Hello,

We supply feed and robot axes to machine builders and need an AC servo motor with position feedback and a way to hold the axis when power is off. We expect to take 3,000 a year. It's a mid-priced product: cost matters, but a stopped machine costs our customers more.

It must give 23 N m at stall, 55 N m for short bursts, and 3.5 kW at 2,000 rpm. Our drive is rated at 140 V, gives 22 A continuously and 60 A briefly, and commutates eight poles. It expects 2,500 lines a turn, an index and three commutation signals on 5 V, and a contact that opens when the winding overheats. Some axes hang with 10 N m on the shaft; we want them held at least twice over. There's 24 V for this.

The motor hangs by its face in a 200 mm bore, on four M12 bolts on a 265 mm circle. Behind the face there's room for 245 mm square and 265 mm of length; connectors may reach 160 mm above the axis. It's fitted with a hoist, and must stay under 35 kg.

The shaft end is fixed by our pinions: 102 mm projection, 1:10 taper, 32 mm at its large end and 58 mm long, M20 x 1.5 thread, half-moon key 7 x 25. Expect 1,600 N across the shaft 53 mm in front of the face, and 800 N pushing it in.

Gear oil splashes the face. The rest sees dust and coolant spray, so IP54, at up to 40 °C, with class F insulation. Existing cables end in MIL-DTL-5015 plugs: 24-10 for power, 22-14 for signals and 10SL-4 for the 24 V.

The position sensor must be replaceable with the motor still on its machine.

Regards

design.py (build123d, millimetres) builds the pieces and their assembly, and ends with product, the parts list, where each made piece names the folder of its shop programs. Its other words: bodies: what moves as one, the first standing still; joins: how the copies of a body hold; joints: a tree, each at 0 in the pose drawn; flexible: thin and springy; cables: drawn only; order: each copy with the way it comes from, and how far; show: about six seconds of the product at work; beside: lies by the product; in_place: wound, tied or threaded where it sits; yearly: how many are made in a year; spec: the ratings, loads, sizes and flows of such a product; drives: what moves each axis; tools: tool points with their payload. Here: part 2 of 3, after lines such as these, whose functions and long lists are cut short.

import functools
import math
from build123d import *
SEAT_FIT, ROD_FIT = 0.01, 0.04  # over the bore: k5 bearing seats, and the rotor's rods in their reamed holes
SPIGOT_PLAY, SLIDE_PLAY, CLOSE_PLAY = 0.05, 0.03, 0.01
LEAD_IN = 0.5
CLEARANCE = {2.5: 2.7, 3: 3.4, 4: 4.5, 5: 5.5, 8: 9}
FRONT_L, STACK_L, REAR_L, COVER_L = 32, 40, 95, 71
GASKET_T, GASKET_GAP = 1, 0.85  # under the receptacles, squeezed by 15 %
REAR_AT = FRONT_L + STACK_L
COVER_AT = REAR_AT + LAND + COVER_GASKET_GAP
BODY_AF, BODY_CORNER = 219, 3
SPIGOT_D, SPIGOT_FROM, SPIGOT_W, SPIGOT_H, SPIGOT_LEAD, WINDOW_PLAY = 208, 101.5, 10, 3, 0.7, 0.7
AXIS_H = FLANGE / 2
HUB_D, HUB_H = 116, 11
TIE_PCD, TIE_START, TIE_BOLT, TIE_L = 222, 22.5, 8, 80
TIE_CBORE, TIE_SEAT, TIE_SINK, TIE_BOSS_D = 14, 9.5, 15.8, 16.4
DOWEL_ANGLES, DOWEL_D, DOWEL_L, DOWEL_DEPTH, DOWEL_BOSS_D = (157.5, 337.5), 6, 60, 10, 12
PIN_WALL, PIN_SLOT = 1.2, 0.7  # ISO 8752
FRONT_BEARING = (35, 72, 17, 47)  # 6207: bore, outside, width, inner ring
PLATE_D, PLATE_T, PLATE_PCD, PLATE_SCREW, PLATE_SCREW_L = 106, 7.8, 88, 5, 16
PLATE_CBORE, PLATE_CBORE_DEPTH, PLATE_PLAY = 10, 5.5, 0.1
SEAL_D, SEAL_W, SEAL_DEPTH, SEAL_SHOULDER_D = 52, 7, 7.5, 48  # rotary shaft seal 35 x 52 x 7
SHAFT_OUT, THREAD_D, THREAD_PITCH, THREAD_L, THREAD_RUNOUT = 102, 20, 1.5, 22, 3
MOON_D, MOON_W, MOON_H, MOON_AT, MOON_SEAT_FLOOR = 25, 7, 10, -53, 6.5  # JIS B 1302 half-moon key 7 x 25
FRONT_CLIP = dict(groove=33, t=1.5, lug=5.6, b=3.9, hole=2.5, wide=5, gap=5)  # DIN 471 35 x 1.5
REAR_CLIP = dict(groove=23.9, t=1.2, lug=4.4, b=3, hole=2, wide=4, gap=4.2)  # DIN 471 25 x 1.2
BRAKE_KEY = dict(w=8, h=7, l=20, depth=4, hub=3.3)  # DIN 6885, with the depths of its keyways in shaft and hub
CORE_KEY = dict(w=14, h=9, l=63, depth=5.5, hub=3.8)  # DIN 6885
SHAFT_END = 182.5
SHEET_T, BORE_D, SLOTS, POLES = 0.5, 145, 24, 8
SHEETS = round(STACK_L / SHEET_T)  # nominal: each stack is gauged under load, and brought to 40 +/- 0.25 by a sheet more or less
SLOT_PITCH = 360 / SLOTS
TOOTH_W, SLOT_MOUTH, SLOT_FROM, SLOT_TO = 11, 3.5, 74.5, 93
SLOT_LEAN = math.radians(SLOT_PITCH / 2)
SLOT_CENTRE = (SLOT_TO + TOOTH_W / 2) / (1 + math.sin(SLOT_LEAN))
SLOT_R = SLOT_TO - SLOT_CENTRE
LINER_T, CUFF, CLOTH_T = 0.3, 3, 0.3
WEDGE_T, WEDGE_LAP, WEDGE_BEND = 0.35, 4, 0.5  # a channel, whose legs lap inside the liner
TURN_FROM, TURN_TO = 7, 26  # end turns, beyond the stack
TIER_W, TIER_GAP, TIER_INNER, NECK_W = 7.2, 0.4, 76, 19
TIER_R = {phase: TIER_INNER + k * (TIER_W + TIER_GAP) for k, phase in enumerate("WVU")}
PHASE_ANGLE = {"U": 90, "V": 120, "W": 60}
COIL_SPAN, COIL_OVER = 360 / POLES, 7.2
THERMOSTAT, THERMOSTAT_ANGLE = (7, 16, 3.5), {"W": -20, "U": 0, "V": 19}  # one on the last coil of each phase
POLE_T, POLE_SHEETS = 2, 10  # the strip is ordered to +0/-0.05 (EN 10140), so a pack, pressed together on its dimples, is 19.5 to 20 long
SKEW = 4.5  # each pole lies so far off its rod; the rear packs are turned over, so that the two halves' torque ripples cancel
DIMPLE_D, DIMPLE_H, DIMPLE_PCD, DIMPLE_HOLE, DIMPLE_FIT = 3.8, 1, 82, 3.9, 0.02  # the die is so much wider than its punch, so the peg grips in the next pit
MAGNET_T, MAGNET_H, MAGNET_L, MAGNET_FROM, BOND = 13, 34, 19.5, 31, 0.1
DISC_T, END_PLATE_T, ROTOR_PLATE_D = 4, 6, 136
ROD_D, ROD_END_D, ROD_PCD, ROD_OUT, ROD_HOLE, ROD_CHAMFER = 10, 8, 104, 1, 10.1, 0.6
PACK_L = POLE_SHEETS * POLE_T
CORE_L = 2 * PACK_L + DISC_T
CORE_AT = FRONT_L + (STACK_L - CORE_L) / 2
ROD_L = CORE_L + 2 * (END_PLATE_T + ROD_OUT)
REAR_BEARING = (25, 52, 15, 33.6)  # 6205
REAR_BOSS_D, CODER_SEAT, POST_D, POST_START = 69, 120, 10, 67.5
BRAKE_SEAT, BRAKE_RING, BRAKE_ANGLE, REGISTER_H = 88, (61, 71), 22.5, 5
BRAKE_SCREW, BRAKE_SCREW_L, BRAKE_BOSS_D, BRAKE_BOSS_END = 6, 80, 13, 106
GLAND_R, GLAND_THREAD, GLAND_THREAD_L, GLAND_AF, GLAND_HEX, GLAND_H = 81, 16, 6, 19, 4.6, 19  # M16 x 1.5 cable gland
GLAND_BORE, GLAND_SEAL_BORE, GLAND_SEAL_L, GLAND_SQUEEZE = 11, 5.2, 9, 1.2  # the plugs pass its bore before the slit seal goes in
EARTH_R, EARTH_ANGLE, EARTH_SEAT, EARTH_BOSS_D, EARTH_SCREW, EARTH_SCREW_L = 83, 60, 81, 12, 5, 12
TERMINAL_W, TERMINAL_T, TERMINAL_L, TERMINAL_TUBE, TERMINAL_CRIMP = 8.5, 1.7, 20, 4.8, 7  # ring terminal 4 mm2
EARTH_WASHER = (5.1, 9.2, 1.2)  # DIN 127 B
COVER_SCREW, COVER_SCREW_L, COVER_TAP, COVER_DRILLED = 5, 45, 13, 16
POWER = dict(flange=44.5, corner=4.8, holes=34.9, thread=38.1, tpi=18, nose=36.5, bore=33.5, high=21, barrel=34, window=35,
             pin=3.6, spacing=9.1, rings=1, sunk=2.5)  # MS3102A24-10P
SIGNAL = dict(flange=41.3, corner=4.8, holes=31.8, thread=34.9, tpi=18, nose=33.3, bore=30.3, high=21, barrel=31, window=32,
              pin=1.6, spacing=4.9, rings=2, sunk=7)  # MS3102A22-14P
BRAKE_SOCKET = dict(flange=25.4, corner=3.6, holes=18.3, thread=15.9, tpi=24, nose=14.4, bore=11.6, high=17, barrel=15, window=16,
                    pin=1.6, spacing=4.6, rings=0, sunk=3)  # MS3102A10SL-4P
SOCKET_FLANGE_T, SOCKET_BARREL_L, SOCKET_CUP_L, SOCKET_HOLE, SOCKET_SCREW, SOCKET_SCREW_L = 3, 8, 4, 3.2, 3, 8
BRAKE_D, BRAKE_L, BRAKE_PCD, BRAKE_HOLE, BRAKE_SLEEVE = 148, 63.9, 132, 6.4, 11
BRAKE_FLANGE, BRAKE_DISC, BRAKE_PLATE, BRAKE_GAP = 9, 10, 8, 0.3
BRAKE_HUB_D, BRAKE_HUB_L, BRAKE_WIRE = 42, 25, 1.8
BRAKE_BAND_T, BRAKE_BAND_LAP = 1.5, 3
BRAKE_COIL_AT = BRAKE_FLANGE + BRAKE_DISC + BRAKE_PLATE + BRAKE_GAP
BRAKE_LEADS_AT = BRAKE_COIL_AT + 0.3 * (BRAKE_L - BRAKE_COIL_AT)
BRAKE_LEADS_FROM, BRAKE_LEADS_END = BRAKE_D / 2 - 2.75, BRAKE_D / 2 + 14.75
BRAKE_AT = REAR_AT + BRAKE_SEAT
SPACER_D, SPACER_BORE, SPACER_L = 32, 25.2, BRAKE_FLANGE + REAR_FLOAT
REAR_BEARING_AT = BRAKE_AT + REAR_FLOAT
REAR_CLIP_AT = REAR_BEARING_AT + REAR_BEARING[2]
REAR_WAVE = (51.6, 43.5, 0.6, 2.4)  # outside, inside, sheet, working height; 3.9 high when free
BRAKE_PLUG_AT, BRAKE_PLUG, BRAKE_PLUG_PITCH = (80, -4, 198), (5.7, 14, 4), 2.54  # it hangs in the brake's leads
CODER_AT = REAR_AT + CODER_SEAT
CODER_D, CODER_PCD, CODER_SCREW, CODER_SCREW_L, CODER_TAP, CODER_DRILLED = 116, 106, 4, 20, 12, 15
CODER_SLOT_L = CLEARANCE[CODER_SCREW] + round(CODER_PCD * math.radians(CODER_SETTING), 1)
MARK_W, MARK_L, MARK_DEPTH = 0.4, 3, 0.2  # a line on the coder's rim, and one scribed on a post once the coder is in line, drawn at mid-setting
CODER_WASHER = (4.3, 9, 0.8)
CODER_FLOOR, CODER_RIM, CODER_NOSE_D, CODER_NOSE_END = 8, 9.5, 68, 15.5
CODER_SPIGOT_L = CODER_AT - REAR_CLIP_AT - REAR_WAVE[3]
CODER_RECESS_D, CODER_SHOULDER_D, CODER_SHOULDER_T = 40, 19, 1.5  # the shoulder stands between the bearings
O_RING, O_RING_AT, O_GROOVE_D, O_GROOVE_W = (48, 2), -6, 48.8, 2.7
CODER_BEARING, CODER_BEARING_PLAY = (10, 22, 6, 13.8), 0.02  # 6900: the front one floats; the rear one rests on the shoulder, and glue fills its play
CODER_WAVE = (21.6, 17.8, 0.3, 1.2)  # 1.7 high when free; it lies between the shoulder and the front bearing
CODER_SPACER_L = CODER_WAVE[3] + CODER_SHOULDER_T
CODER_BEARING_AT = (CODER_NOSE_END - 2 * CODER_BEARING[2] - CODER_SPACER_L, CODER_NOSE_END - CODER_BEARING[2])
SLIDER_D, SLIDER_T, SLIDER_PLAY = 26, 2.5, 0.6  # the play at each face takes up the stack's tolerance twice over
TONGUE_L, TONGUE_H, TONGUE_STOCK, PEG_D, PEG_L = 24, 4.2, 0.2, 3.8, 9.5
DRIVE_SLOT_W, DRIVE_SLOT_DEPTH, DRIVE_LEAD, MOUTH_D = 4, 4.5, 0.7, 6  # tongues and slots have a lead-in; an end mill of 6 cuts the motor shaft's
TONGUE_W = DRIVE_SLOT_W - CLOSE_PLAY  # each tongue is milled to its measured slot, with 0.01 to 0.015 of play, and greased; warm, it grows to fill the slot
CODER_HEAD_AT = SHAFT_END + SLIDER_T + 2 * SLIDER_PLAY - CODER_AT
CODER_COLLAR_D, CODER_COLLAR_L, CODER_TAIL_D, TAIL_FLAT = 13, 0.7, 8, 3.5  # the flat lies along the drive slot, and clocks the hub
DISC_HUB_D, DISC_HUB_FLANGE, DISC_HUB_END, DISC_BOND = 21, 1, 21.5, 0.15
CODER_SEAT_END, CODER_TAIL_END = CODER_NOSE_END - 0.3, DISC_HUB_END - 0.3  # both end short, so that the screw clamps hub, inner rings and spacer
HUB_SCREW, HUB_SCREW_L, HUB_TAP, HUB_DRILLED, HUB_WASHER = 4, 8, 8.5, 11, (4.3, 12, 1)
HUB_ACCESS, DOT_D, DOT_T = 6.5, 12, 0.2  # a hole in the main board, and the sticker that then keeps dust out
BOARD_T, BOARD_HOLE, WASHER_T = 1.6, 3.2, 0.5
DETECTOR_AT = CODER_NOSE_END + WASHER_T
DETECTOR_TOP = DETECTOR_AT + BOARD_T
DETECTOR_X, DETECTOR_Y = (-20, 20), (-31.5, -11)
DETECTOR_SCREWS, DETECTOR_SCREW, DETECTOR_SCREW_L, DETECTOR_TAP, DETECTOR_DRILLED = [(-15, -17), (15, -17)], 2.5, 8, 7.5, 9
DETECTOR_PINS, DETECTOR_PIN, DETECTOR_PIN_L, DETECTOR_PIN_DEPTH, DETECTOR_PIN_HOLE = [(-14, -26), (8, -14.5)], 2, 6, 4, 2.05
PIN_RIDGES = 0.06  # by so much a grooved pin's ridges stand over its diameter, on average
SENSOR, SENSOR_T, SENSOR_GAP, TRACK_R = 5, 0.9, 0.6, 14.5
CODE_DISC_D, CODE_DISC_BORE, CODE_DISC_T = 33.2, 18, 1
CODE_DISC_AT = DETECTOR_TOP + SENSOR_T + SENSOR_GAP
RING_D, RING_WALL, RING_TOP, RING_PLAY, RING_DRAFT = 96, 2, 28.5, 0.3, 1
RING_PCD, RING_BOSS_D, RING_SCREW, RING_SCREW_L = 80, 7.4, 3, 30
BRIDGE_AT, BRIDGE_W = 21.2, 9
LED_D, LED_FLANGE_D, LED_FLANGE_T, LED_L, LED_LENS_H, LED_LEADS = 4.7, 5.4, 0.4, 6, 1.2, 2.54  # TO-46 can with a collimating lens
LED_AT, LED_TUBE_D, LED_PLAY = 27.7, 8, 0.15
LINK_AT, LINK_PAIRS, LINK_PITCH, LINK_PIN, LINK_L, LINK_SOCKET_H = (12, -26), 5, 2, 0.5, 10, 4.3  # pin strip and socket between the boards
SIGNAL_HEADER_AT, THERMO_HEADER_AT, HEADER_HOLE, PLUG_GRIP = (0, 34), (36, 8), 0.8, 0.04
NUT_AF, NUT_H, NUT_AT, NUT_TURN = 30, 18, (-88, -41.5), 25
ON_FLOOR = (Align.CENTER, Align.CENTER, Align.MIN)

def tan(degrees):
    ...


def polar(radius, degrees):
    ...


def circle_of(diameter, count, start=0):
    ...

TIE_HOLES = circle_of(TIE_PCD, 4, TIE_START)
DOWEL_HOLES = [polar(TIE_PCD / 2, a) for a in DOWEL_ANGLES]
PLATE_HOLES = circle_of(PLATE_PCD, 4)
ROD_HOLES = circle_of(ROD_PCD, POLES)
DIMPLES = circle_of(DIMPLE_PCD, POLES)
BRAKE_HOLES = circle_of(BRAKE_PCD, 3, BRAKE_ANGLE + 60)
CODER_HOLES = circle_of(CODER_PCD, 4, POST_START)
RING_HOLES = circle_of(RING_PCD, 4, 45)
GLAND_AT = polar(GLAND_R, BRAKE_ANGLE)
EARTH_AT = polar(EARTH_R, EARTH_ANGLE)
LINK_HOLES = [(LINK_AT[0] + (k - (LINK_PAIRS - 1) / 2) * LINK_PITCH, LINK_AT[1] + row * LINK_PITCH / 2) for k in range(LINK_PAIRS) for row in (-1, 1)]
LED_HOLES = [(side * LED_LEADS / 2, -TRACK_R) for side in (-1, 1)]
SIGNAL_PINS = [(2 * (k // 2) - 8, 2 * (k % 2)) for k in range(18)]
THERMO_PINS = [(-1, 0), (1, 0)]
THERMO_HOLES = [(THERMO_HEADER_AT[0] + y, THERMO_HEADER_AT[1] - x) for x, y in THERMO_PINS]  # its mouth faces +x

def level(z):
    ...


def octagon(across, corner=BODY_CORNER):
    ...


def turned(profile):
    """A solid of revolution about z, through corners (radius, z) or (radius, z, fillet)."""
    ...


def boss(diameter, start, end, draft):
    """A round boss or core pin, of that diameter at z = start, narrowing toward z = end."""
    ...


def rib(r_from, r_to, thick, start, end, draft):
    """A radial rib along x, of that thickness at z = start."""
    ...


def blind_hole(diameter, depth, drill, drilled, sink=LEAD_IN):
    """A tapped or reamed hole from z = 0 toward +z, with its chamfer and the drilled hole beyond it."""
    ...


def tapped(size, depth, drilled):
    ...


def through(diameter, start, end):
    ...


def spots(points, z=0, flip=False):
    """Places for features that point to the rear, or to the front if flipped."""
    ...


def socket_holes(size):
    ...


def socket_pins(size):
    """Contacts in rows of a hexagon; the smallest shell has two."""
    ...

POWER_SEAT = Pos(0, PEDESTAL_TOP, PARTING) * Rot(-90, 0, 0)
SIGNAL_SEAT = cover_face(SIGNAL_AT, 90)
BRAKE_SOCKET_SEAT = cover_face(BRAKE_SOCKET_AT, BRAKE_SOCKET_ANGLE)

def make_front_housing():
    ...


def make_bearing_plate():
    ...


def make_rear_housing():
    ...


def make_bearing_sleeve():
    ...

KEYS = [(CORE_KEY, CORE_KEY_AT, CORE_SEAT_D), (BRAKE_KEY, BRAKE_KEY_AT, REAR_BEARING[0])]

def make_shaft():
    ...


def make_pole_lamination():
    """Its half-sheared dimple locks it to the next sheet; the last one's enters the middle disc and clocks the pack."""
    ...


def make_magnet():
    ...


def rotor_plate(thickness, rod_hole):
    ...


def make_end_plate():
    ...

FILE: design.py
def make_middle_disc():
    """Parts the rotor's two halves, whose poles are out of line."""
    with BuildPart() as disc:
        add(rotor_plate(DISC_T, ROD_D))
        with Locations(*DIMPLES):
            add(through(DIMPLE_HOLE, 0, DISC_T), mode=Mode.SUBTRACT)
    return disc.part


def rod_profile():
    """Its ends are pressed into the end plates, up to their shoulders; packs and middle disc slide over the rest."""
    end, body, shoulder, c = (ROD_END_D + ROD_FIT) / 2, (ROD_D - SLIDE_PLAY) / 2, END_PLATE_T + ROD_OUT, ROD_CHAMFER
    half = [(end - c, 0), (end, c), (end, shoulder), (body - c / 2, shoulder), (body, shoulder + c / 2)]
    return half + [(r, ROD_L - z) for r, z in half[::-1]]


def make_rotor_rod():
    with BuildPart() as rod:
        add(turned([(0, 0), *rod_profile(), (0, ROD_L)]))
    return rod.part


def make_hub_spacer():
    with BuildPart() as spacer:
        Cylinder(SPACER_D / 2, SPACER_L, align=ON_FLOOR)
        Hole(SPACER_BORE / 2)
        chamfer(spacer.edges().filter_by(GeomType.CIRCLE).group_by(Axis.Z)[0], LEAD_IN)
    return spacer.part


# ================================================================ stator
def slot_half_width(radius, inset=0):
    """Between teeth with parallel flanks."""
    return radius * math.tan(SLOT_LEAN) - (TOOTH_W / 2 + inset) / math.cos(SLOT_LEAN)


def slot_outline(start, inset=0):
    """A round-bottomed slot along x, from that radius outward."""
    end = SLOT_CENTRE - (SLOT_R - inset) * math.sin(SLOT_LEAN)
    near, far = slot_half_width(start, inset), slot_half_width(end, inset)
    with BuildSketch() as slot:
        with BuildLine():
            Polyline((end, far), (start, near), (start, -near), (end, -far))
            ThreePointArc((end, -far), (SLOT_TO - inset, 0), (end, far))
        make_face()
    return slot.sketch


def open_slot():
    """The slot with its mouth toward the bore."""
    with BuildSketch() as slot:
        add(slot_outline(SLOT_FROM))
        with Locations((SLOT_FROM, 0)):
            Rectangle(TOOTH_W, SLOT_MOUTH)
    return slot.sketch


def spigot_window():
    """Along x; a segment of each housing's spigot bears on its outer arc."""
    with BuildSketch() as window:
        with Locations((SPIGOT_FROM - WINDOW_PLAY, 0)):
            Rectangle(SPIGOT_W, SPIGOT_W + 3 * WINDOW_PLAY, align=(Align.MIN, Align.CENTER))
        Circle(SPIGOT_D / 2, mode=Mode.INTERSECT)
        fillet(window.vertices(), SHEET_T)
    return window.sketch


def make_stator_lamination():
    with BuildPart() as lamination:
        with BuildSketch():
            add(octagon(BODY_AF))
            Circle(BORE_D / 2, mode=Mode.SUBTRACT)
            with PolarLocations(0, SLOTS, SLOT_PITCH / 2):
                add(open_slot(), mode=Mode.SUBTRACT)
            with PolarLocations(0, 4, TIE_START):
                add(spigot_window(), mode=Mode.SUBTRACT)
            with Locations(*TIE_HOLES):
                Circle(CLEARANCE[TIE_BOLT] / 2, mode=Mode.SUBTRACT)
            with Locations(*DOWEL_HOLES):
                Circle(DOWEL_D / 2, mode=Mode.SUBTRACT)
        extrude(amount=SHEET_T)
    return lamination.part


def make_slot_liner():
    with BuildPart() as liner:
        with BuildSketch():
            add(slot_outline(SLOT_FROM))
            add(slot_outline(SLOT_FROM - 1, LINER_T), mode=Mode.SUBTRACT)
        extrude(amount=STACK_L + 2 * CUFF)
    return liner.part


def make_slot_wedge():
    """It covers the slot's mouth and the tooth tips, and its legs lie inside the liner's."""
    cos, sin = math.cos(SLOT_LEAN), math.sin(SLOT_LEAN)
    outer, inner = (SLOT_FROM, slot_half_width(SLOT_FROM, LINER_T)), (SLOT_FROM + WEDGE_T, slot_half_width(SLOT_FROM + WEDGE_T, LINER_T + WEDGE_T))
    tip = (outer[0] + WEDGE_LAP * cos, outer[1] + WEDGE_LAP * sin)
    leg = [outer, tip, (tip[0] + WEDGE_T * sin, tip[1] - WEDGE_T * cos), inner]
    with BuildPart() as wedge:
        with BuildSketch() as section:
            Polygon(*[(x, -y) for x, y in leg], *leg[::-1], align=None)
            for (x, _), radius in ((inner, WEDGE_BEND), (outer, WEDGE_BEND + WEDGE_T)):
                fillet([v for v in section.vertices() if abs(v.X - x) < 0.001 and abs(v.Y) > inner[1] - 0.001], radius)
        extrude(amount=STACK_L + 2 * CUFF, dir=(0, 0, 1))
    return wedge.part


def end_turn(tier):
    """The bundle between two slots, from the slot liners' cuffs at z = 0."""
    half, low, high = COIL_SPAN / 2 + COIL_OVER, TURN_FROM - CUFF, TURN_TO - CUFF
    with BuildPart() as turn:
        with BuildSketch(Plane.XZ.rotated((0, 0, -half))) as section:
            Polygon((tier, low), (tier + TIER_W, low), (tier + TIER_W, high), (tier, high), align=None)
            fillet(section.vertices().group_by(Axis.Y)[-1], 2.5)
        revolve(axis=Axis.Z, revolution_arc=2 * half)
        with BuildSketch(Plane.YZ) as arch:
            Rectangle(2 * polar(tier + TIER_W / 2, half)[1], 2 * high + 1)
            fillet(arch.vertices(), 13)
        extrude(amount=BODY_AF, mode=Mode.INTERSECT)
    return turn.part


def coil_side(tier):
    """The wires in one slot along x, spread at both ends into their ring of end turns."""
    start, end, middle = SLOT_FROM + WEDGE_T, SLOT_CENTRE + SLOT_R / 2, tier + TIER_W / 2
    near, far = slot_half_width(start, LINER_T + WEDGE_T) - 0.1, 0.8 * SLOT_R
    with BuildPart() as side:
        with BuildSketch(level(-CUFF)) as section:
            add(slot_outline(start, LINER_T + WEDGE_T))
            fillet(section.vertices().group_by(Axis.X)[0], WEDGE_BEND)
            add(slot_outline(start + WEDGE_LAP, LINER_T))
        extrude(amount=STACK_L + 2 * CUFF)
        for cuff, turn in ((-CUFF, -TURN_FROM), (STACK_L + CUFF, STACK_L + TURN_FROM)):
            with BuildSketch(level(cuff)):
                Polygon((start + WEDGE_BEND, -near), (end, -far), (end, far), (start + WEDGE_BEND, near), align=None)
            with BuildSketch(level(turn)):
                with Locations((middle - 0.2, 0)):
                    Rectangle(TIER_W - 0.6, NECK_W)
            loft(ruled=True)
    return side.part


def coil(phase):
    """Its wires are drawn as their bundle"""
    with BuildPart() as part:
        with Locations(Rot(0, 0, -COIL_SPAN / 2), Rot(0, 0, COIL_SPAN / 2)):
            add(coil_side(TIER_R[phase]))
        with Locations(Pos(0, 0, STACK_L + CUFF), Pos(0, 0, -CUFF) * Rot(180, 0, 0)):
            add(end_turn(TIER_R[phase]))
    return part.part


def make_u_coil():
    return coil("U")


def make_v_coil():
    return coil("V")


def make_w_coil():
    return coil("W")


def separator(tier):
    """Glass cloth inside that ring of end turns."""
    with BuildPart() as band:
        Cylinder(tier - (TIER_GAP - CLOTH_T) / 2, TURN_TO - TURN_FROM, align=ON_FLOOR)
        Hole(tier - (TIER_GAP + CLOTH_T) / 2)
    return band.part


def make_outer_separator():
    return separator(TIER_R["U"])


def make_inner_separator():
    return separator(TIER_R["V"])


def make_outer_band():
    """Glass cloth between the end turns and the housing."""
    return separator(TIER_R["U"] + TIER_W + TIER_GAP)


def make_inner_band():
    """Glass cloth between the end turns and the rotor or brake."""
    return separator(TIER_R["W"])


def make_end_cloth():
    """Covers the front end turns toward the housing's floor."""
    return washer(2 * (TIER_INNER - TIER_GAP), 2 * (TIER_R["U"] + TIER_W + TIER_GAP), CLOTH_T)


def make_thermostat():
    with BuildPart() as case:
        Box(*THERMOSTAT, align=ON_FLOOR)
        fillet(case.edges().filter_by(Axis.Y), 1.2)
    return case.part


# ================================================================ pulse coder
def coder_housing_profile():
    spigot, seat, rim, c = (REAR_BEARING[1] - SPIGOT_PLAY) / 2, (CODER_BEARING[1] + CODER_BEARING_PLAY) / 2, CODER_D / 2, LEAD_IN
    nest, shoulder, (front, rear) = (RING_D + RING_PLAY) / 2, CODER_SHOULDER_D / 2, CODER_BEARING_AT
    return [(CODER_RECESS_D / 2, -CODER_SPIGOT_L), (spigot - c, -CODER_SPIGOT_L), (spigot, c - CODER_SPIGOT_L),
            (spigot, O_RING_AT - O_GROOVE_W / 2), (O_GROOVE_D / 2, O_RING_AT - O_GROOVE_W / 2), (O_GROOVE_D / 2, O_RING_AT + O_GROOVE_W / 2), (spigot, O_RING_AT + O_GROOVE_W / 2),
            (spigot, 0), (rim - c, 0), (rim, c), (rim, CODER_RIM), (nest, CODER_RIM), (nest, CODER_FLOOR), (CODER_NOSE_D / 2, CODER_FLOOR),
            (CODER_NOSE_D / 2, CODER_NOSE_END), (seat + c, CODER_NOSE_END), (seat, CODER_NOSE_END - c), (seat, rear), (shoulder, rear),
            (shoulder, rear - CODER_SHOULDER_T), (seat, rear - CODER_SHOULDER_T), (seat, front + c), (seat + c, front), (CODER_RECESS_D / 2, front)]


def make_coder_housing():
    with BuildPart() as housing:
        add(turned(coder_housing_profile()))
        with BuildSketch():
            with PolarLocations(CODER_PCD / 2, 4, POST_START):
                SlotOverall(CODER_SLOT_L, CLEARANCE[CODER_SCREW], rotation=90)
        extrude(amount=CODER_RIM, mode=Mode.SUBTRACT)
        with Locations(*RING_HOLES):
            add(through(RING_SCREW, 0, CODER_RIM), mode=Mode.SUBTRACT)
        with Locations(Rot(0, 0, POST_START) * Pos(CODER_D / 2, 0)):
            Box(2 * MARK_DEPTH, MARK_W, 3 * CODER_RIM, mode=Mode.SUBTRACT)
        with Locations(*spots(DETECTOR_SCREWS, CODER_NOSE_END, flip=True)):
            add(tapped(DETECTOR_SCREW, DETECTOR_TAP, DETECTOR_DRILLED), mode=Mode.SUBTRACT)
        with Locations(*spots(DETECTOR_PINS, CODER_NOSE_END, flip=True)):
            add(blind_hole(DETECTOR_PIN, DETECTOR_PIN_DEPTH, DETECTOR_PIN - 0.1, DETECTOR_PIN_DEPTH + 1.5, 0.3), mode=Mode.SUBTRACT)
    return housing.part


def coder_shaft_profile():
    seat, tail, shoulder, c = (CODER_BEARING[0] + SEAT_FIT) / 2, (CODER_TAIL_D - CLOSE_PLAY) / 2, CODER_BEARING_AT[0], 0.3
    return [(SLIDER_D / 2, CODER_HEAD_AT), (SLIDER_D / 2, shoulder - CODER_COLLAR_L), (CODER_COLLAR_D / 2, shoulder - CODER_COLLAR_L), (CODER_COLLAR_D / 2, shoulder),
            (seat, shoulder), (seat, CODER_SEAT_END - c), (seat - c, CODER_SEAT_END), (tail, CODER_SEAT_END), (tail, CODER_TAIL_END - c), (tail - c, CODER_TAIL_END)]


def make_coder_shaft():
    with BuildPart() as shaft:
        add(turned([(0, CODER_HEAD_AT), *coder_shaft_profile(), (0, CODER_TAIL_END)]))
        with Locations(*spots([(0, 0)], CODER_TAIL_END, flip=True)):
            add(tapped(HUB_SCREW, HUB_TAP, HUB_DRILLED), mode=Mode.SUBTRACT)
        with BuildSketch(Plane.YZ):
            half = [(DRIVE_SLOT_W / 2 + DRIVE_LEAD, 0), (DRIVE_SLOT_W / 2, DRIVE_LEAD), (DRIVE_SLOT_W / 2, DRIVE_SLOT_DEPTH)]
            with Locations((0, CODER_HEAD_AT)):
                Polygon(*half, *[(-y, z) for y, z in half[::-1]], align=None)
        extrude(amount=SLIDER_D, both=True, mode=Mode.SUBTRACT)
        with Locations((0, TAIL_FLAT - CLOSE_PLAY, CODER_SEAT_END)):
            Box(CODER_TAIL_D, CODER_TAIL_D, DISC_HUB_END, align=(Align.CENTER, Align.MIN, Align.MIN), mode=Mode.SUBTRACT)
    return shaft.part


def make_coder_spacer():
    return washer(CODER_BEARING[0] + SPIGOT_PLAY, CODER_COLLAR_D, CODER_SPACER_L)


def disc_hub_profile():
    """Its outside, from the bearing to the screw's washer; round the disc's seat is room to centre the disc, and for soft glue."""
    seat, flange_from, c = CODE_DISC_BORE / 2 - DISC_BOND, CODE_DISC_AT - DISC_HUB_FLANGE, 0.3
    return [(CODER_COLLAR_D / 2, CODER_NOSE_END), (CODER_COLLAR_D / 2, flange_from), (DISC_HUB_D / 2, flange_from), (DISC_HUB_D / 2, CODE_DISC_AT),
            (seat, CODE_DISC_AT), (seat, DISC_HUB_END - c), (seat - c, DISC_HUB_END)]


def make_disc_hub():
    with BuildPart() as hub:
        add(turned([(0, CODER_NOSE_END), *disc_hub_profile(), (0, DISC_HUB_END)]))
        with BuildSketch(level(CODER_NOSE_END)):
            Circle(CODER_TAIL_D / 2)
            with Locations((0, TAIL_FLAT)):
                Rectangle(CODER_TAIL_D, CODER_TAIL_D, align=(Align.CENTER, Align.MIN), mode=Mode.SUBTRACT)
        extrude(amount=DISC_HUB_END, mode=Mode.SUBTRACT)
        add(boss(CODER_TAIL_D + 2 * LEAD_IN, CODER_NOSE_END, CODER_NOSE_END + 3 * LEAD_IN, 45), mode=Mode.SUBTRACT)
    return hub.part


def tongue(stock):
    """It stands on z = 0 and lies along x; its tip has a lead-in on each flank."""
    side, tip = TONGUE_W / 2 + stock, TONGUE_W / 2 - DRIVE_LEAD
    half = [(side, 0), (side, TONGUE_H - (side - tip)), (tip, TONGUE_H)]
    with BuildPart() as part:
        with BuildSketch(Plane.YZ):
            Polygon(*half, *[(-y, z) for y, z in half[::-1]], align=None)
        extrude(amount=TONGUE_L / 2, both=True)
        with BuildSketch():
            RectangleRounded(TONGUE_L, TONGUE_W + 2 * TONGUE_STOCK + 0.02, 1)
        extrude(amount=TONGUE_H, taper=1, mode=Mode.INTERSECT)
    return part.part


def make_oldham_slider(stock=0):
    """One tongue slides in the motor shaft's slot, the other across it in the coder shaft's; their flanks are moulded with stock.
    The peg hangs loose in the motor shaft's centre hole, and keeps the slider there while the coder is off."""
    with BuildPart() as slider:
        Cylinder(SLIDER_D / 2, SLIDER_T, align=ON_FLOOR)
        with Locations(Pos(0, 0, SLIDER_T), Rot(0, 0, 90) * Rot(180, 0, 0)):
            add(tongue(stock))
        add(boss(PEG_D, 0, -PEG_L, 1))
    return slider.part

def make_dust_ring():
    """Shuts the code disc in and holds the emitter over it; the mould parts under the bridge."""
    outer, inner = RING_D / 2, RING_D / 2 - RING_WALL - 0.3
    foot, top = (abs(z - BRIDGE_AT) * tan(RING_DRAFT) for z in (CODER_FLOOR, RING_TOP))
    with BuildPart() as ring:
        add(turned([(outer - foot, CODER_FLOOR), (outer, BRIDGE_AT), (outer - top, RING_TOP), (inner + top, RING_TOP), (inner, BRIDGE_AT), (inner + foot, CODER_FLOOR)]))
        for end in (RING_TOP, CODER_FLOOR):
            with PolarLocations(0, 4, 45):
                add(rib(RING_PCD / 2, inner + 1, RING_WALL, BRIDGE_AT, end, RING_DRAFT))
            with Locations(*RING_HOLES):
                add(boss(RING_BOSS_D, BRIDGE_AT, end, RING_DRAFT))
                add(boss(CLEARANCE[RING_SCREW], BRIDGE_AT, end, -RING_DRAFT), mode=Mode.SUBTRACT)
        with Locations(Rot(0, 0, -90)):
            add(rib(TRACK_R - BRIDGE_W / 2, inner + 0.8, BRIDGE_W, BRIDGE_AT, BRIDGE_AT + RING_WALL, RING_DRAFT))
            add(rib(TRACK_R + 3, inner + 1, 1.6, BRIDGE_AT + 1, LED_AT - 1, RING_DRAFT))
        with Locations((0, -TRACK_R)):
            add(boss(LED_TUBE_D, BRIDGE_AT + 1, LED_AT - LED_FLANGE_T - LED_PLAY, RING_DRAFT))
            add(boss(LED_D + LED_PLAY, BRIDGE_AT, LED_AT, -RING_DRAFT), mode=Mode.SUBTRACT)
    return ring.part


def make_code_disc():
    with BuildPart() as disc:
        Cylinder(CODE_DISC_D / 2, CODE_DISC_T, align=ON_FLOOR)
        Hole(CODE_DISC_BORE / 2)
    return disc.part


def make_sensor():
    with BuildPart() as chip:
        Box(SENSOR, SENSOR, SENSOR_T, align=ON_FLOOR)
    return chip.part


def make_emitter():
    can = LED_L - LED_LENS_H
    with BuildPart() as led:
        add(turned([(0, 0), (LED_FLANGE_D / 2, 0), (LED_FLANGE_D / 2, LED_FLANGE_T), (LED_D / 2, LED_FLANGE_T), (LED_D / 2, can, 0.2), (0, can)]))
        with Locations((0, 0, LED_L - LED_D / 2)):
            Sphere(LED_D / 2 - 0.05)
        with GridLocations(LED_LEADS, 0, 2, 1):
            Cylinder(0.22, 4, align=(Align.CENTER, Align.CENTER, Align.MAX))
    return led.part


def detector_outline():
    with BuildSketch() as outline:
        with Locations((DETECTOR_X[0], DETECTOR_Y[0])):
            Rectangle(DETECTOR_X[1] - DETECTOR_X[0], DETECTOR_Y[1] - DETECTOR_Y[0], align=Align.MIN)
        fillet(outline.vertices(), 2)
    return outline.sketch


def make_detector_board():
    with BuildPart() as board:
        with BuildSketch():
            add(detector_outline())
            with Locations(*DETECTOR_SCREWS):
                Circle(CLEARANCE[DETECTOR_SCREW] / 2, mode=Mode.SUBTRACT)
            with Locations(*DETECTOR_PINS):
                Circle(DETECTOR_PIN_HOLE / 2, mode=Mode.SUBTRACT)
        extrude(amount=BOARD_T)
    return board.part


def make_main_board():
    """A driver reaches the hub screw through its middle, and turns the coder's slot onto the slider."""
    with BuildPart() as board:
        with BuildSketch():
            Circle(RING_D / 2)
            headers = [(SIGNAL_HEADER_AT[0] + x, SIGNAL_HEADER_AT[1] + y) for x, y in SIGNAL_PINS] + THERMO_HOLES + LINK_HOLES
            for points, diameter in ((RING_HOLES, BOARD_HOLE), ([(0, 0)], HUB_ACCESS), (LED_HOLES, 0.7), (headers, HEADER_HOLE)):
                with Locations(*points):
                    Circle(diameter / 2, mode=Mode.SUBTRACT)
        extrude(amount=BOARD_T)
    return board.part


def make_board_link():
    with BuildPart() as strip:
        Box(LINK_PAIRS * LINK_PITCH, 2 * LINK_PITCH, 2.5, align=ON_FLOOR)
        with GridLocations(LINK_PITCH, LINK_PITCH, LINK_PAIRS, 2):
            Box(LINK_PIN, LINK_PIN, LINK_L, align=ON_FLOOR)
    return strip.part


def make_link_socket():
    """It hangs under the main board, whose underside is z = 0."""
    hanging = (Align.CENTER, Align.CENTER, Align.MAX)
    with BuildPart() as socket:
        Box(LINK_PAIRS * LINK_PITCH + 0.4, 2 * LINK_PITCH, LINK_SOCKET_H, align=hanging)
        with GridLocations(LINK_PITCH, LINK_PITCH, LINK_PAIRS, 2):
            Box(LINK_PIN, LINK_PIN, 2.8, align=ON_FLOOR)
            with Locations((0, 0, -0.4)):
                Box(LINK_PIN - PLUG_GRIP, LINK_PIN - PLUG_GRIP, LINK_SOCKET_H, align=hanging, mode=Mode.SUBTRACT)
    return socket.part


def plug_body(pins, grip=0):
    """Lies along y, with a rib that keys it."""
    with BuildPart() as body:
        with Locations((0, 7.5, 0.7)):
            Box(2 * max(pins)[0] + 2 + grip, 7, 3.8, align=ON_FLOOR)
            Box(1.5, 7, 4.3, align=ON_FLOOR)
    return body.part


def board_plug(pins):
    with BuildPart() as plug:
        add(plug_body(pins, PLUG_GRIP))
        with Locations((0, 10.5, 0.2)):
            Box(2 * max(pins)[0] + 4, 2, 5, align=ON_FLOOR)
    return plug.part


def board_header(pins):
    with BuildPart() as header:
        with Locations((0, 4.25)):
            Box(2 * max(pins)[0] + 4, 9.6, 5.5, align=ON_FLOOR)
        add(plug_body(pins), mode=Mode.SUBTRACT)
        with Locations(*pins):
            Box(LINK_PIN, LINK_PIN, 3, align=(Align.CENTER, Align.CENTER, Align.MAX))
    return header.part


def make_signal_plug():
    return board_plug(SIGNAL_PINS)


def make_signal_header():
    return board_header(SIGNAL_PINS)


def make_thermostat_plug():
    return board_plug(THERMO_PINS)


def make_thermostat_header():
    return board_header(THERMO_PINS)


# ================================================================ receptacles
def socket_shell(size):
    """Shell and insert; the flange stands on z = 0 and the mouth is at +z."""
    high, flange = size["high"], SOCKET_FLANGE_T
    with BuildPart() as shell:
        with BuildSketch():
            RectangleRounded(size["flange"], size["flange"], size["corner"])
            with Locations(*socket_holes(size)):
                Circle(SOCKET_HOLE / 2, mode=Mode.SUBTRACT)
        extrude(amount=flange)
        # the UNEF coupling thread of the cable plug, drawn as rings
        nose, crest, pitch = size["nose"] / 2, size["thread"] / 2, 25.4 / size["tpi"]
        rings = [(r, flange + 1 + (k + part) * pitch) for k in range(int((high - flange - 3) / pitch))
                 for r, part in ((nose, 0.1), (crest, 0.42), (crest, 0.58), (nose, 0.9))]
        add(turned([(0, -SOCKET_BARREL_L), (size["barrel"] / 2, -SOCKET_BARREL_L), (size["barrel"] / 2, 1), (nose, 1), *rings, (nose, high), (0, high)]))
        add(turned([(0, flange + 1), (size["bore"] / 2, flange + 1), (size["bore"] / 2, high - LEAD_IN), (size["bore"] / 2 + LEAD_IN, high), (0, high)]), mode=Mode.SUBTRACT)
        with Locations((0, -size["bore"] / 2, flange)):
            Box(1.5, 2.4, high - flange - 2, align=ON_FLOOR)  # the polarising key
        with Locations(*socket_pins(size)):
            add(through(size["pin"], -SOCKET_BARREL_L, high), mode=Mode.SUBTRACT)
    return shell.part


def socket_contacts(size):
    """Round-nosed pins, with solder cups behind the insert."""
    r, tip, cup = size["pin"] / 2, size["high"] - size["sunk"], -SOCKET_BARREL_L - SOCKET_CUP_L
    with BuildPart() as contacts:
        with Locations(*socket_pins(size)):
            add(turned([(0, cup), (r + 0.4, cup), (r + 0.4, -SOCKET_BARREL_L), (r, -SOCKET_BARREL_L), (r, tip, 0.9 * r), (0, tip)]))
    return contacts.part


def make_power_receptacle():
    return socket_shell(POWER)


def make_power_contacts():
    return socket_contacts(POWER)


def make_signal_receptacle():
    return socket_shell(SIGNAL)


def make_signal_contacts():
    return socket_contacts(SIGNAL)


def make_brake_receptacle():
    return socket_shell(BRAKE_SOCKET)


def make_brake_contacts():
    return socket_contacts(BRAKE_SOCKET)


# ================================================================ brake: its flange bolts on at z = 0, its leads leave along -y
def brake_bars(diameter, start, end):
    with BuildPart() as bars:
        with Locations(*circle_of(BRAKE_PCD, 3, 90)):
            add(through(diameter, start, end))
    return bars.part


def make_brake_body():
    with BuildPart() as body:
        add(through(BRAKE_D, BRAKE_COIL_AT, BRAKE_L))
        chamfer(body.edges().group_by(Axis.Z)[-1], 1.5)
        add(through(BRAKE_D, 0, BRAKE_FLANGE))
        add(through(0.72 * BRAKE_PCD, BRAKE_L - 0.8, BRAKE_L), mode=Mode.SUBTRACT)
        add(brake_bars(BRAKE_SLEEVE, 1, BRAKE_COIL_AT + 1))
        add(through(BRAKE_HUB_D + 1, 0, BRAKE_L), mode=Mode.SUBTRACT)
        add(brake_bars(BRAKE_HOLE, 0, BRAKE_L), mode=Mode.SUBTRACT)
        with Locations((0, -BRAKE_D / 2, BRAKE_LEADS_AT)):
            Box(2 * BRAKE_WIRE + 1, 6, BRAKE_WIRE + 1, mode=Mode.SUBTRACT)
    return body.part


def make_brake_armature():
    low = BRAKE_FLANGE + BRAKE_DISC
    with BuildPart() as plate:
        add(through(BRAKE_D - 1, low, low + BRAKE_PLATE))
        add(through(BRAKE_HUB_D + 1, 0, BRAKE_L), mode=Mode.SUBTRACT)
        add(brake_bars(BRAKE_SLEEVE + 0.4, 0, BRAKE_L), mode=Mode.SUBTRACT)
    return plate.part


def make_brake_disc():
    with BuildPart() as disc:
        add(through(BRAKE_PCD - BRAKE_SLEEVE - 2, BRAKE_FLANGE, BRAKE_FLANGE + BRAKE_DISC))
        add(through(BRAKE_HUB_D, BRAKE_FLANGE, BRAKE_FLANGE + BRAKE_HUB_L))
        add(through(REAR_BEARING[0], 0, BRAKE_L), mode=Mode.SUBTRACT)
        Box(BRAKE_KEY["w"], REAR_BEARING[0] / 2 + BRAKE_KEY["hub"], BRAKE_L, align=(Align.CENTER, Align.MIN, Align.MIN), mode=Mode.SUBTRACT)
    return disc.part


def make_brake_band():
    """Closes the brake's open side, so that no lead can reach its disc."""
    with BuildPart() as band:
        add(through(BRAKE_D + 2 * BRAKE_BAND_T, BRAKE_FLANGE - BRAKE_BAND_LAP, BRAKE_COIL_AT + BRAKE_BAND_LAP))
        add(through(BRAKE_D, 0, BRAKE_L), mode=Mode.SUBTRACT)
    return band.part


def make_brake_leads():
    with BuildPart() as leads:
        with Locations(*[Pos(side * 0.55 * BRAKE_WIRE, 0, BRAKE_LEADS_AT) * Rot(90, 0, 0) for side in (-1, 1)]):
            add(through(BRAKE_WIRE, BRAKE_LEADS_FROM, BRAKE_LEADS_END))
    return leads.part


def make_brake_plug(grip=PLUG_GRIP):
    """Lies along y, with a rib that keys it; its leads leave at -y."""
    wide, long, high = BRAKE_PLUG
    with BuildPart() as plug:
        with Locations((0, -long / 2)):
            Box(wide + grip, long, high, align=(Align.CENTER, Align.MIN, Align.CENTER))
            Box(1.5, long, high / 2 + 0.6, align=(Align.CENTER, Align.MIN, Align.MIN))
    return plug.part


def make_brake_socket():
    wide, long, high = BRAKE_PLUG
    with BuildPart() as socket:
        Box(wide + 2, long, high + 2.5, align=(Align.CENTER, Align.MIN, Align.CENTER))
        add(make_brake_plug(grip=0), mode=Mode.SUBTRACT)
    return socket.part


# ================================================================ standard parts
def ball_track(bore, outside, width, play=0):
    with BuildPart() as track:
        with Locations((0, 0, width / 2)):
            Torus((bore + outside) / 4, 0.15 * (outside - bore) + play)
    return track.part


def inner_ring(bore, outside, width, ring):
    with BuildPart() as part:
        Cylinder(ring / 2, width, align=ON_FLOOR)
        Hole(bore / 2)
        add(ball_track(bore, outside, width, 0.03), mode=Mode.SUBTRACT)
    return part.part


def outer_ring(bore, outside, width, ring):
    """Drawn in one with the balls, cage and seals"""
    with BuildPart() as part:
        Cylinder(outside / 2, width, align=ON_FLOOR)
        chamfer(part.edges().filter_by(GeomType.CIRCLE), 0.3)
        Hole(ring / 2 + 0.25)
        add(ball_track(bore, outside, width))
    return part.part


def make_shaft_seal():
    """Its closed side stands on z = 0; the sprung lip opens toward +z."""
    r, w = FRONT_BEARING[0] / 2, SEAL_W
    h = SEAL_D / 2 - r
    ring = [(0.93, 0), (1, 0.1), (1, 0.9), (0.93, 1), (0.76, 1), (0.72, 0.95), (0.72, 0.28)]
    lip = [(0.3, 0.28), (0.25, 0.42), (0.3, 0.56), (0.3, 0.76), (0.36, 0.8), (0.36, 0.88), (0.3, 0.95), (0.23, 0.95), (0, 0.72), (0.205, 0.28), (0.22, 0)]
    with BuildPart() as seal:
        with BuildSketch(Plane.XZ):
            with BuildLine():
                Polyline(*[(r + a * h, b * w) for a, b in ring], *[(r + a * w, b * w) for a, b in lip], close=True)
            make_face()
            with Locations((r + 0.34 * w, 0.66 * w)):
                Circle(0.07 * w)  # garter spring
        revolve(axis=Axis.Z)
    return seal.part


def circlip(groove, t, lug, b, hole, wide, gap):
    inner, across = groove / 2, (gap + wide) / 2
    with BuildPart() as ring:
        with BuildSketch() as flat:
            with Locations((0, 0.2 * b)):
                Circle(inner + 0.8 * b)
            with Locations((-across, -0.6 * inner), (across, -0.6 * inner)):
                Rectangle(wide, inner + lug, align=(Align.CENTER, Align.MAX))
            Circle(inner + lug, mode=Mode.INTERSECT)
            Circle(inner, mode=Mode.SUBTRACT)
            Rectangle(gap, inner + 2 * lug, align=(Align.CENTER, Align.MAX), mode=Mode.SUBTRACT)
            fillet(flat.vertices(), 0.15 * b)
            down = math.sqrt((inner + lug - hole) ** 2 - across**2)
            with Locations((-across, -down), (across, -down)):
                Circle(hole / 2, mode=Mode.SUBTRACT)
        extrude(amount=t)
    return ring.part


def wave_washer(outside, inside, sheet, high):
    wave = (high - sheet) / 2
    rims = [Edge.make_spline([(*polar(d / 2, a), wave + polar(wave, 3 * a)[0]) for a in range(0, 360, 10)], periodic=True) for d in (inside, outside)]
    with BuildPart() as washer:
        extrude(Face.make_surface_from_curves(*rims), amount=sheet, dir=(0, 0, 1))
    return washer.part


def make_o_ring():
    """Drawn at its free size; its groove stretches it, and the bore squeezes it by 20 %."""
    with BuildPart() as ring:
        Torus((O_RING[0] + O_RING[1]) / 2, O_RING[1] / 2)
    return ring.part


def make_lead_gland():
    """Its hexagon seats on z = 0. Body and dome nut are drawn as one"""
    thread, dome = GLAND_THREAD / 2, GLAND_AF / 2 - 0.3
    with BuildPart() as gland:
        add(turned([(0, -GLAND_THREAD_L), (thread - 0.7, -GLAND_THREAD_L), (thread, 0.7 - GLAND_THREAD_L), (thread, GLAND_HEX + 1), (dome, GLAND_HEX + 1),
                    (dome, GLAND_H, 3), (0, GLAND_H)]))
        for start, high in ((0, GLAND_HEX), (GLAND_HEX + 1, GLAND_HEX + 2)):
            with BuildSketch(level(start)):
                RegularPolygon(GLAND_AF / 2, 6, major_radius=False)
            extrude(amount=high)
        Hole(GLAND_BORE / 2)
    return gland.part


def make_gland_seal():
    """Slit along one side, to go over the leads; their four holes are drawn as one"""
    with BuildPart() as seal:
        Cylinder((GLAND_BORE + GLAND_SQUEEZE) / 2, GLAND_SEAL_L, align=ON_FLOOR)
        Hole(GLAND_SEAL_BORE / 2)
    return seal.part


def make_earth_terminal():
    """Its ring lies on z = 0 and the wire leaves along +x."""
    with BuildPart() as terminal:
        with BuildSketch():
            Circle(TERMINAL_W / 2)
            Rectangle(TERMINAL_L / 2, TERMINAL_TUBE - 1, align=(Align.MIN, Align.CENTER))
            Circle(EARTH_SCREW / 2 + 0.15, mode=Mode.SUBTRACT)
        extrude(amount=TERMINAL_T)
        with BuildSketch(Plane.YZ.offset(TERMINAL_L - TERMINAL_W / 2)):
            with Locations((0, TERMINAL_TUBE / 2 + 0.1)):
                Circle(TERMINAL_TUBE / 2)
        extrude(amount=-TERMINAL_CRIMP)
    return terminal.part


def cap_screw(size, length):
    head, key = {4: (7, 3), 5: (8.5, 4), 6: (10, 5), 8: (13, 6)}[size]
    tip = min(0.6, 0.12 * size)
    with BuildPart() as screw:
        add(turned([(0, -length), (size / 2 - tip, -length), (size / 2, tip - length), (size / 2, 0), (head / 2, 0), (head / 2, 0.9 * size),
                    (head / 2 - 0.1 * size, size), (0, size)]))
        with BuildSketch(level(size)):
            RegularPolygon(key / 2, 6, major_radius=False)
        extrude(amount=-0.55 * size, mode=Mode.SUBTRACT)
    return screw.part


def pan_screw(size, length):
    head, high = {2.5: (5, 2.1), 3: (5.6, 2.4), 4: (8, 3.1), 5: (9.5, 3.7)}[size]
    tip = 0.12 * size
    with BuildPart() as screw:
        add(turned([(0, -length), (size / 2 - tip, -length), (size / 2, tip - length), (size / 2, 0), (head / 2, 0), (head / 2, high, 0.55 * high), (0, high)]))
        with BuildSketch(level(high)):
            Rectangle(0.55 * head, 0.22 * size)
            Rectangle(0.22 * size, 0.55 * head)
        extrude(amount=-0.55 * high, mode=Mode.SUBTRACT)
    return screw.part


def washer(bore, outside, thickness):
    with BuildPart() as part:
        Cylinder(outside / 2, thickness, align=ON_FLOOR)
        Hole(bore / 2)
    return part.part


def make_stack_pin():
    """A slotted spring pin: it presses on the bare edge of every sheet and on both housings, and so earths the stack."""
    with BuildPart() as pin:
        Cylinder(DOWEL_D / 2, DOWEL_L, align=ON_FLOOR)
        chamfer(pin.edges().filter_by(GeomType.CIRCLE), 0.6)
        Hole(DOWEL_D / 2 - PIN_WALL)
        Box(DOWEL_D, PIN_SLOT, DOWEL_L, align=(Align.MIN, Align.CENTER, Align.MIN), mode=Mode.SUBTRACT)
    return pin.part


def make_sealing_dot():
    with BuildPart() as dot:
        Cylinder(DOT_D / 2, DOT_T, align=ON_FLOOR)
    return dot.part


def make_detector_pin():
    """Its grooved half goes into the housing; the three ridges are drawn as a band"""
    plain, ridge, c = DETECTOR_PIN / 2, (DETECTOR_PIN + PIN_RIDGES) / 2, 0.3
    with BuildPart() as pin:
        add(turned([(0, 0), (plain - c, 0), (ridge, c), (ridge, DETECTOR_PIN_L / 2), (plain, DETECTOR_PIN_L / 2 + c), (plain, DETECTOR_PIN_L - c),
                    (plain - c, DETECTOR_PIN_L), (0, DETECTOR_PIN_L)]))
    return pin.part


def parallel_key(size):
    with BuildPart() as key:
        with BuildSketch():
            SlotOverall(size["l"], size["w"])
        extrude(amount=size["h"])
        chamfer(key.edges().filter_by(Plane.XY), 0.3)
    return key.part


def make_shaft_nut():
    corner, flat, bore = NUT_AF / math.sqrt(3), NUT_AF / 2, THREAD_D / 2
    bevel = (corner - flat) * tan(30)
    with BuildPart() as nut:
        with BuildSketch():
            RegularPolygon(corner, 6)
        extrude(amount=NUT_H)
        add(turned([(bore + 0.8, 0), (flat - 0.2, 0), (corner + 0.1, bevel), (corner + 0.1, NUT_H - bevel), (flat - 0.2, NUT_H), (bore + 0.8, NUT_H),
                    (bore, NUT_H - 0.8), (bore, 0.8)]), mode=Mode.INTERSECT)
    return nut.part


def spring_washer(bore, outside, thickness):
    """Drawn flat"""
    with BuildPart() as part:
        add(washer(bore, outside, thickness))
        chamfer(part.edges().filter_by(GeomType.CIRCLE), thickness / 10)
        with Locations(Location((outside / 2, 0, thickness / 2), (20, 0, 0))):
            Box(outside - bore + 1, 0.4 * thickness, 4 * thickness, mode=Mode.SUBTRACT)
    return part.part


def make_half_moon_key():
    with BuildPart() as key:
        with BuildSketch():
            with Locations((0, MOON_D / 2 - MOON_H)):
                Circle(MOON_D / 2)
            Rectangle(MOON_D, MOON_D, align=(Align.CENTER, Align.MAX), mode=Mode.INTERSECT)
        extrude(amount=MOON_W)
        chamfer(key.edges().filter_by(GeomType.CIRCLE), 0.3)
    return key.part


# ================================================================ places in the motor
MOTOR = Location(Plane((0, 0, AXIS_H), x_dir=(-1, 0, 0), z_dir=(0, 1, 0)))


def at(station, xy=(0, 0), turn=0, flip=False):
    """A place at that station; flipped, the piece's z points to the front."""
    return MOTOR * Pos(*xy, station) * Rot(0, 0, turn) * Rot(180 * flip, 0, 0)


def in_keyway(key, station, seat):
    return at(station, (0, seat / 2 - key["depth"])) * Rot(-90, 0, 90)


def socket_screws(seat, size):
    return [seat * Pos(x, y, GASKET_GAP + SOCKET_FLANGE_T) for x, y in socket_holes(size)]


POWER_PLACE = at(REAR_AT) * POWER_SEAT
SIGNAL_PLACE = at(COVER_AT) * SIGNAL_SEAT
BRAKE_SOCKET_PLACE = at(COVER_AT) * BRAKE_SOCKET_SEAT
ON_GASKET, IN_GAP = Pos(0, 0, GASKET_GAP), Pos(0, 0, (GASKET_GAP - GASKET_T) / 2)
BRAKE_PLACE = at(BRAKE_AT, turn=BRAKE_ANGLE - 90, flip=True)
EARTH_PLACE = at(REAR_AT + EARTH_SEAT, EARTH_AT, EARTH_ANGLE - 90, flip=True)
BRAKE_PLUG_PLACE = at(BRAKE_PLUG_AT[2], BRAKE_PLUG_AT[:2])
THERMOSTAT_PLACES = [at(REAR_AT + TURN_TO, polar(TIER_R[phase] + TIER_W / 2, angle), angle) for phase, angle in THERMOSTAT_ANGLE.items()]
GLAND_PLACE = at(REAR_AT + REAR_L, GLAND_AT, BRAKE_ANGLE + 90)
BOARD_TOP = CODER_AT + RING_TOP + BOARD_T
THERMO_HEADER_PLACE = at(BOARD_TOP, THERMO_HEADER_AT, -90)
SLOT_ANGLES = [(k + 0.5) * SLOT_PITCH for k in range(SLOTS)]
POLE_ANGLES = [k * 360 / POLES for k in range(POLES)]
HALVES = [(CORE_AT, False), (CORE_AT + CORE_L, True)]  # where each half of the core begins, and whether it is turned over
PACK_PLACES = [at(station, turn=a, flip=flip) for station, flip in HALVES for a in POLE_ANGLES]
COIL_ANGLES = {phase: [angle + k * 720 / POLES for k in range(POLES // 2)] for phase, angle in PHASE_ANGLE.items()}
END_TURN_STATIONS = (FRONT_L - TURN_TO, REAR_AT + TURN_FROM)

if __name__ == "__main__":
    lamination, liner, wedge, pole = make_stator_lamination(), make_slot_liner(), make_slot_wedge(), make_pole_lamination()
    u_coil, v_coil, w_coil = make_u_coil(), make_v_coil(), make_w_coil()
    outer_separator, inner_separator, stack_pin = make_outer_separator(), make_inner_separator(), make_stack_pin()
    outer_band, inner_band, thermostat, detector_pin = make_outer_band(), make_inner_band(), make_thermostat(), make_detector_pin()
    magnet, rod, end_plate = make_magnet(), make_rotor_rod(), make_end_plate()
    tie_bolt, plate_screw, brake_screw = cap_screw(TIE_BOLT, TIE_L), cap_screw(PLATE_SCREW, PLATE_SCREW_L), cap_screw(BRAKE_SCREW, BRAKE_SCREW_L)
    coder_screw, coder_washer, cover_screw = cap_screw(CODER_SCREW, CODER_SCREW_L), washer(*CODER_WASHER), cap_screw(COVER_SCREW, COVER_SCREW_L)
    socket_screw, ring_screw, detector_screw = pan_screw(SOCKET_SCREW, SOCKET_SCREW_L), pan_screw(RING_SCREW, RING_SCREW_L), pan_screw(DETECTOR_SCREW, DETECTOR_SCREW_L)
    coder_inner, coder_outer, board_washer = inner_ring(*CODER_BEARING), outer_ring(*CODER_BEARING), washer(2.7, 6, WASHER_T)
    assembly = Compound(children=[
        at(0) * make_front_housing(),  # Front housing-1
        at(-HUB_H) * make_bearing_plate(),  # Bearing plate-1
        at(SEAL_DEPTH - HUB_H, flip=True) * make_shaft_seal(),  # Shaft seal-1
        *[at(PLATE_CBORE_DEPTH - HUB_H, xy, flip=True) * plate_screw for xy in PLATE_HOLES],  # Plate screw
        at(0) * outer_ring(*FRONT_BEARING),  # Front bearing outer-1
        at(0) * inner_ring(*FRONT_BEARING),  # Front bearing inner-1
        at(-FRONT_CLIP["t"]) * circlip(**FRONT_CLIP),  # Front circlip-1
        *[at(TIE_SEAT, xy, flip=True) * tie_bolt for xy in TIE_HOLES],  # Tie bolt
        *[at(FRONT_L + k * SHEET_T) * lamination for k in range(SHEETS)],  # Stator lamination
        *[at(FRONT_L - DOWEL_DEPTH, xy) * stack_pin for xy in DOWEL_HOLES],  # Stack pin
        *[at(FRONT_L - CUFF, turn=a) * liner for a in SLOT_ANGLES],  # Slot liner
        *[at(FRONT_L - CUFF, turn=a) * wedge for a in SLOT_ANGLES],  # Slot wedge
        *[at(FRONT_L, turn=a) * u_coil for a in COIL_ANGLES["U"]],  # U coil
        *[at(FRONT_L, turn=a) * v_coil for a in COIL_ANGLES["V"]],  # V coil
        *[at(FRONT_L, turn=a) * w_coil for a in COIL_ANGLES["W"]],  # W coil
        *[at(z) * outer_separator for z in END_TURN_STATIONS],  # Outer separator
        *[at(z) * inner_separator for z in END_TURN_STATIONS],  # Inner separator
        *[at(z) * outer_band for z in END_TURN_STATIONS],  # Outer band
        *[at(z) * inner_band for z in END_TURN_STATIONS],  # Inner band
        at(END_TURN_STATIONS[0] - CLOTH_T) * make_end_cloth(),  # End cloth-1
        *[place * thermostat for place in THERMOSTAT_PLACES],  # Thermostat
        at(0) * make_shaft(),  # Shaft-1
        in_keyway(*KEYS[0]) * parallel_key(CORE_KEY),  # Core key-1
        *[at(z, turn=90) * end_plate for z in (CORE_AT - END_PLATE_T, CORE_AT + CORE_L)],  # End plate
        at(CORE_AT + PACK_L, turn=90) * make_middle_disc(),  # Middle disc-1
        *[place * Pos(0, 0, k * POLE_T) * pole for place in PACK_PLACES for k in range(POLE_SHEETS)],  # Pole lamination
        *[place * Rot(0, 0, SKEW + 180 / POLES) * Pos(MAGNET_FROM, 0, (PACK_L - MAGNET_L) / 2) * magnet for place in PACK_PLACES],  # Magnet
        *[at(CORE_AT - END_PLATE_T - ROD_OUT, xy) * rod for xy in ROD_HOLES],  # Rotor rod
        at(REAR_AT) * make_rear_housing(),  # Rear housing-1
        at(REAR_AT) * make_bearing_sleeve(),  # Bearing sleeve-1
        in_keyway(*KEYS[1]) * parallel_key(BRAKE_KEY),  # Brake key-1
        BRAKE_PLACE * make_brake_body(),  # Brake body-1
        BRAKE_PLACE * make_brake_armature(),  # Brake armature-1
        BRAKE_PLACE * make_brake_leads(),  # Brake leads-1
        BRAKE_PLACE * make_brake_band(),  # Brake band-1
        at(BRAKE_AT, turn=180, flip=True) * make_brake_disc(),  # Brake disc-1
        *[at(BRAKE_AT - BRAKE_L, xy, flip=True) * brake_screw for xy in BRAKE_HOLES],  # Brake screw
        EARTH_PLACE * make_earth_terminal(),  # Earth terminal-1
        EARTH_PLACE * Pos(0, 0, TERMINAL_T) * spring_washer(*EARTH_WASHER),  # Earth washer-1
        EARTH_PLACE * Pos(0, 0, TERMINAL_T + EARTH_WASHER[2]) * pan_screw(EARTH_SCREW, EARTH_SCREW_L),  # Earth screw-1
        GLAND_PLACE * make_lead_gland(),  # Lead gland-1
        GLAND_PLACE * Pos(0, 0, GLAND_H - GLAND_SEAL_L) * make_gland_seal(),  # Gland seal-1
        BRAKE_PLUG_PLACE * make_brake_socket(),  # Brake socket-1
        BRAKE_PLUG_PLACE * make_brake_plug(),  # Brake plug-1
        at(BRAKE_AT - BRAKE_FLANGE) * make_hub_spacer(),  # Hub spacer-1
        at(REAR_BEARING_AT) * outer_ring(*REAR_BEARING),  # Rear bearing outer-1
        at(REAR_BEARING_AT) * inner_ring(*REAR_BEARING),  # Rear bearing inner-1
        at(REAR_CLIP_AT) * circlip(**REAR_CLIP),  # Rear circlip-1
        at(REAR_CLIP_AT) * wave_washer(*REAR_WAVE),  # Rear wave washer-1
        at(SHAFT_END + SLIDER_PLAY) * make_oldham_slider(),  # Oldham slider-1
        at(CODER_AT) * make_coder_housing(),  # Coder housing-1
        at(CODER_AT + O_RING_AT) * make_o_ring(),  # Coder O-ring-1
        *[at(CODER_AT + CODER_RIM, xy) * coder_washer for xy in CODER_HOLES],  # Coder washer
        *[at(CODER_AT + CODER_RIM + CODER_WASHER[2], xy) * coder_screw for xy in CODER_HOLES],  # Coder screw
        *[at(CODER_AT + z) * coder_outer for z in CODER_BEARING_AT],  # Coder bearing outer
        *[at(CODER_AT + z) * coder_inner for z in CODER_BEARING_AT],  # Coder bearing inner

        at(CODER_AT + CODER_BEARING_AT[1] - CODER_SPACER_L) * wave_washer(*CODER_WAVE),  # Coder wave washer-1
        at(CODER_AT + CODER_BEARING_AT[1] - CODER_SPACER_L) * make_coder_spacer(),  # Coder spacer-1
        at(CODER_AT) * make_coder_shaft(),  # Coder shaft-1
        at(CODER_AT) * make_disc_hub(),  # Disc hub-1
        at(CODER_AT + CODE_DISC_AT) * make_code_disc(),  # Code disc-1
        at(CODER_AT + DISC_HUB_END) * washer(*HUB_WASHER),  # Hub washer-1
        at(CODER_AT + DISC_HUB_END + HUB_WASHER[2]) * pan_screw(HUB_SCREW, HUB_SCREW_L),  # Hub screw-1
        *[at(CODER_AT + CODER_NOSE_END - DETECTOR_PIN_DEPTH, xy) * detector_pin for xy in DETECTOR_PINS],  # Detector pin
        *[at(CODER_AT + CODER_NOSE_END, xy) * board_washer for xy in DETECTOR_SCREWS],  # Board washer
        at(CODER_AT + DETECTOR_AT) * make_detector_board(),  # Detector board-1
        *[at(CODER_AT + DETECTOR_TOP, xy) * detector_screw for xy in DETECTOR_SCREWS],  # Detector screw
        at(CODER_AT + DETECTOR_TOP, (0, -TRACK_R)) * make_sensor(),  # Sensor-1
        at(CODER_AT + DETECTOR_TOP, LINK_AT) * make_board_link(),  # Board link-1
        at(CODER_AT + RING_TOP, LINK_AT) * make_link_socket(),  # Link socket-1
        at(CODER_AT) * make_dust_ring(),  # Dust ring-1
        at(CODER_AT + LED_AT, (0, -TRACK_R), flip=True) * make_emitter(),  # Emitter-1
        at(CODER_AT + RING_TOP) * make_main_board(),  # Main board-1
        at(BOARD_TOP) * make_sealing_dot(),  # Sealing dot-1
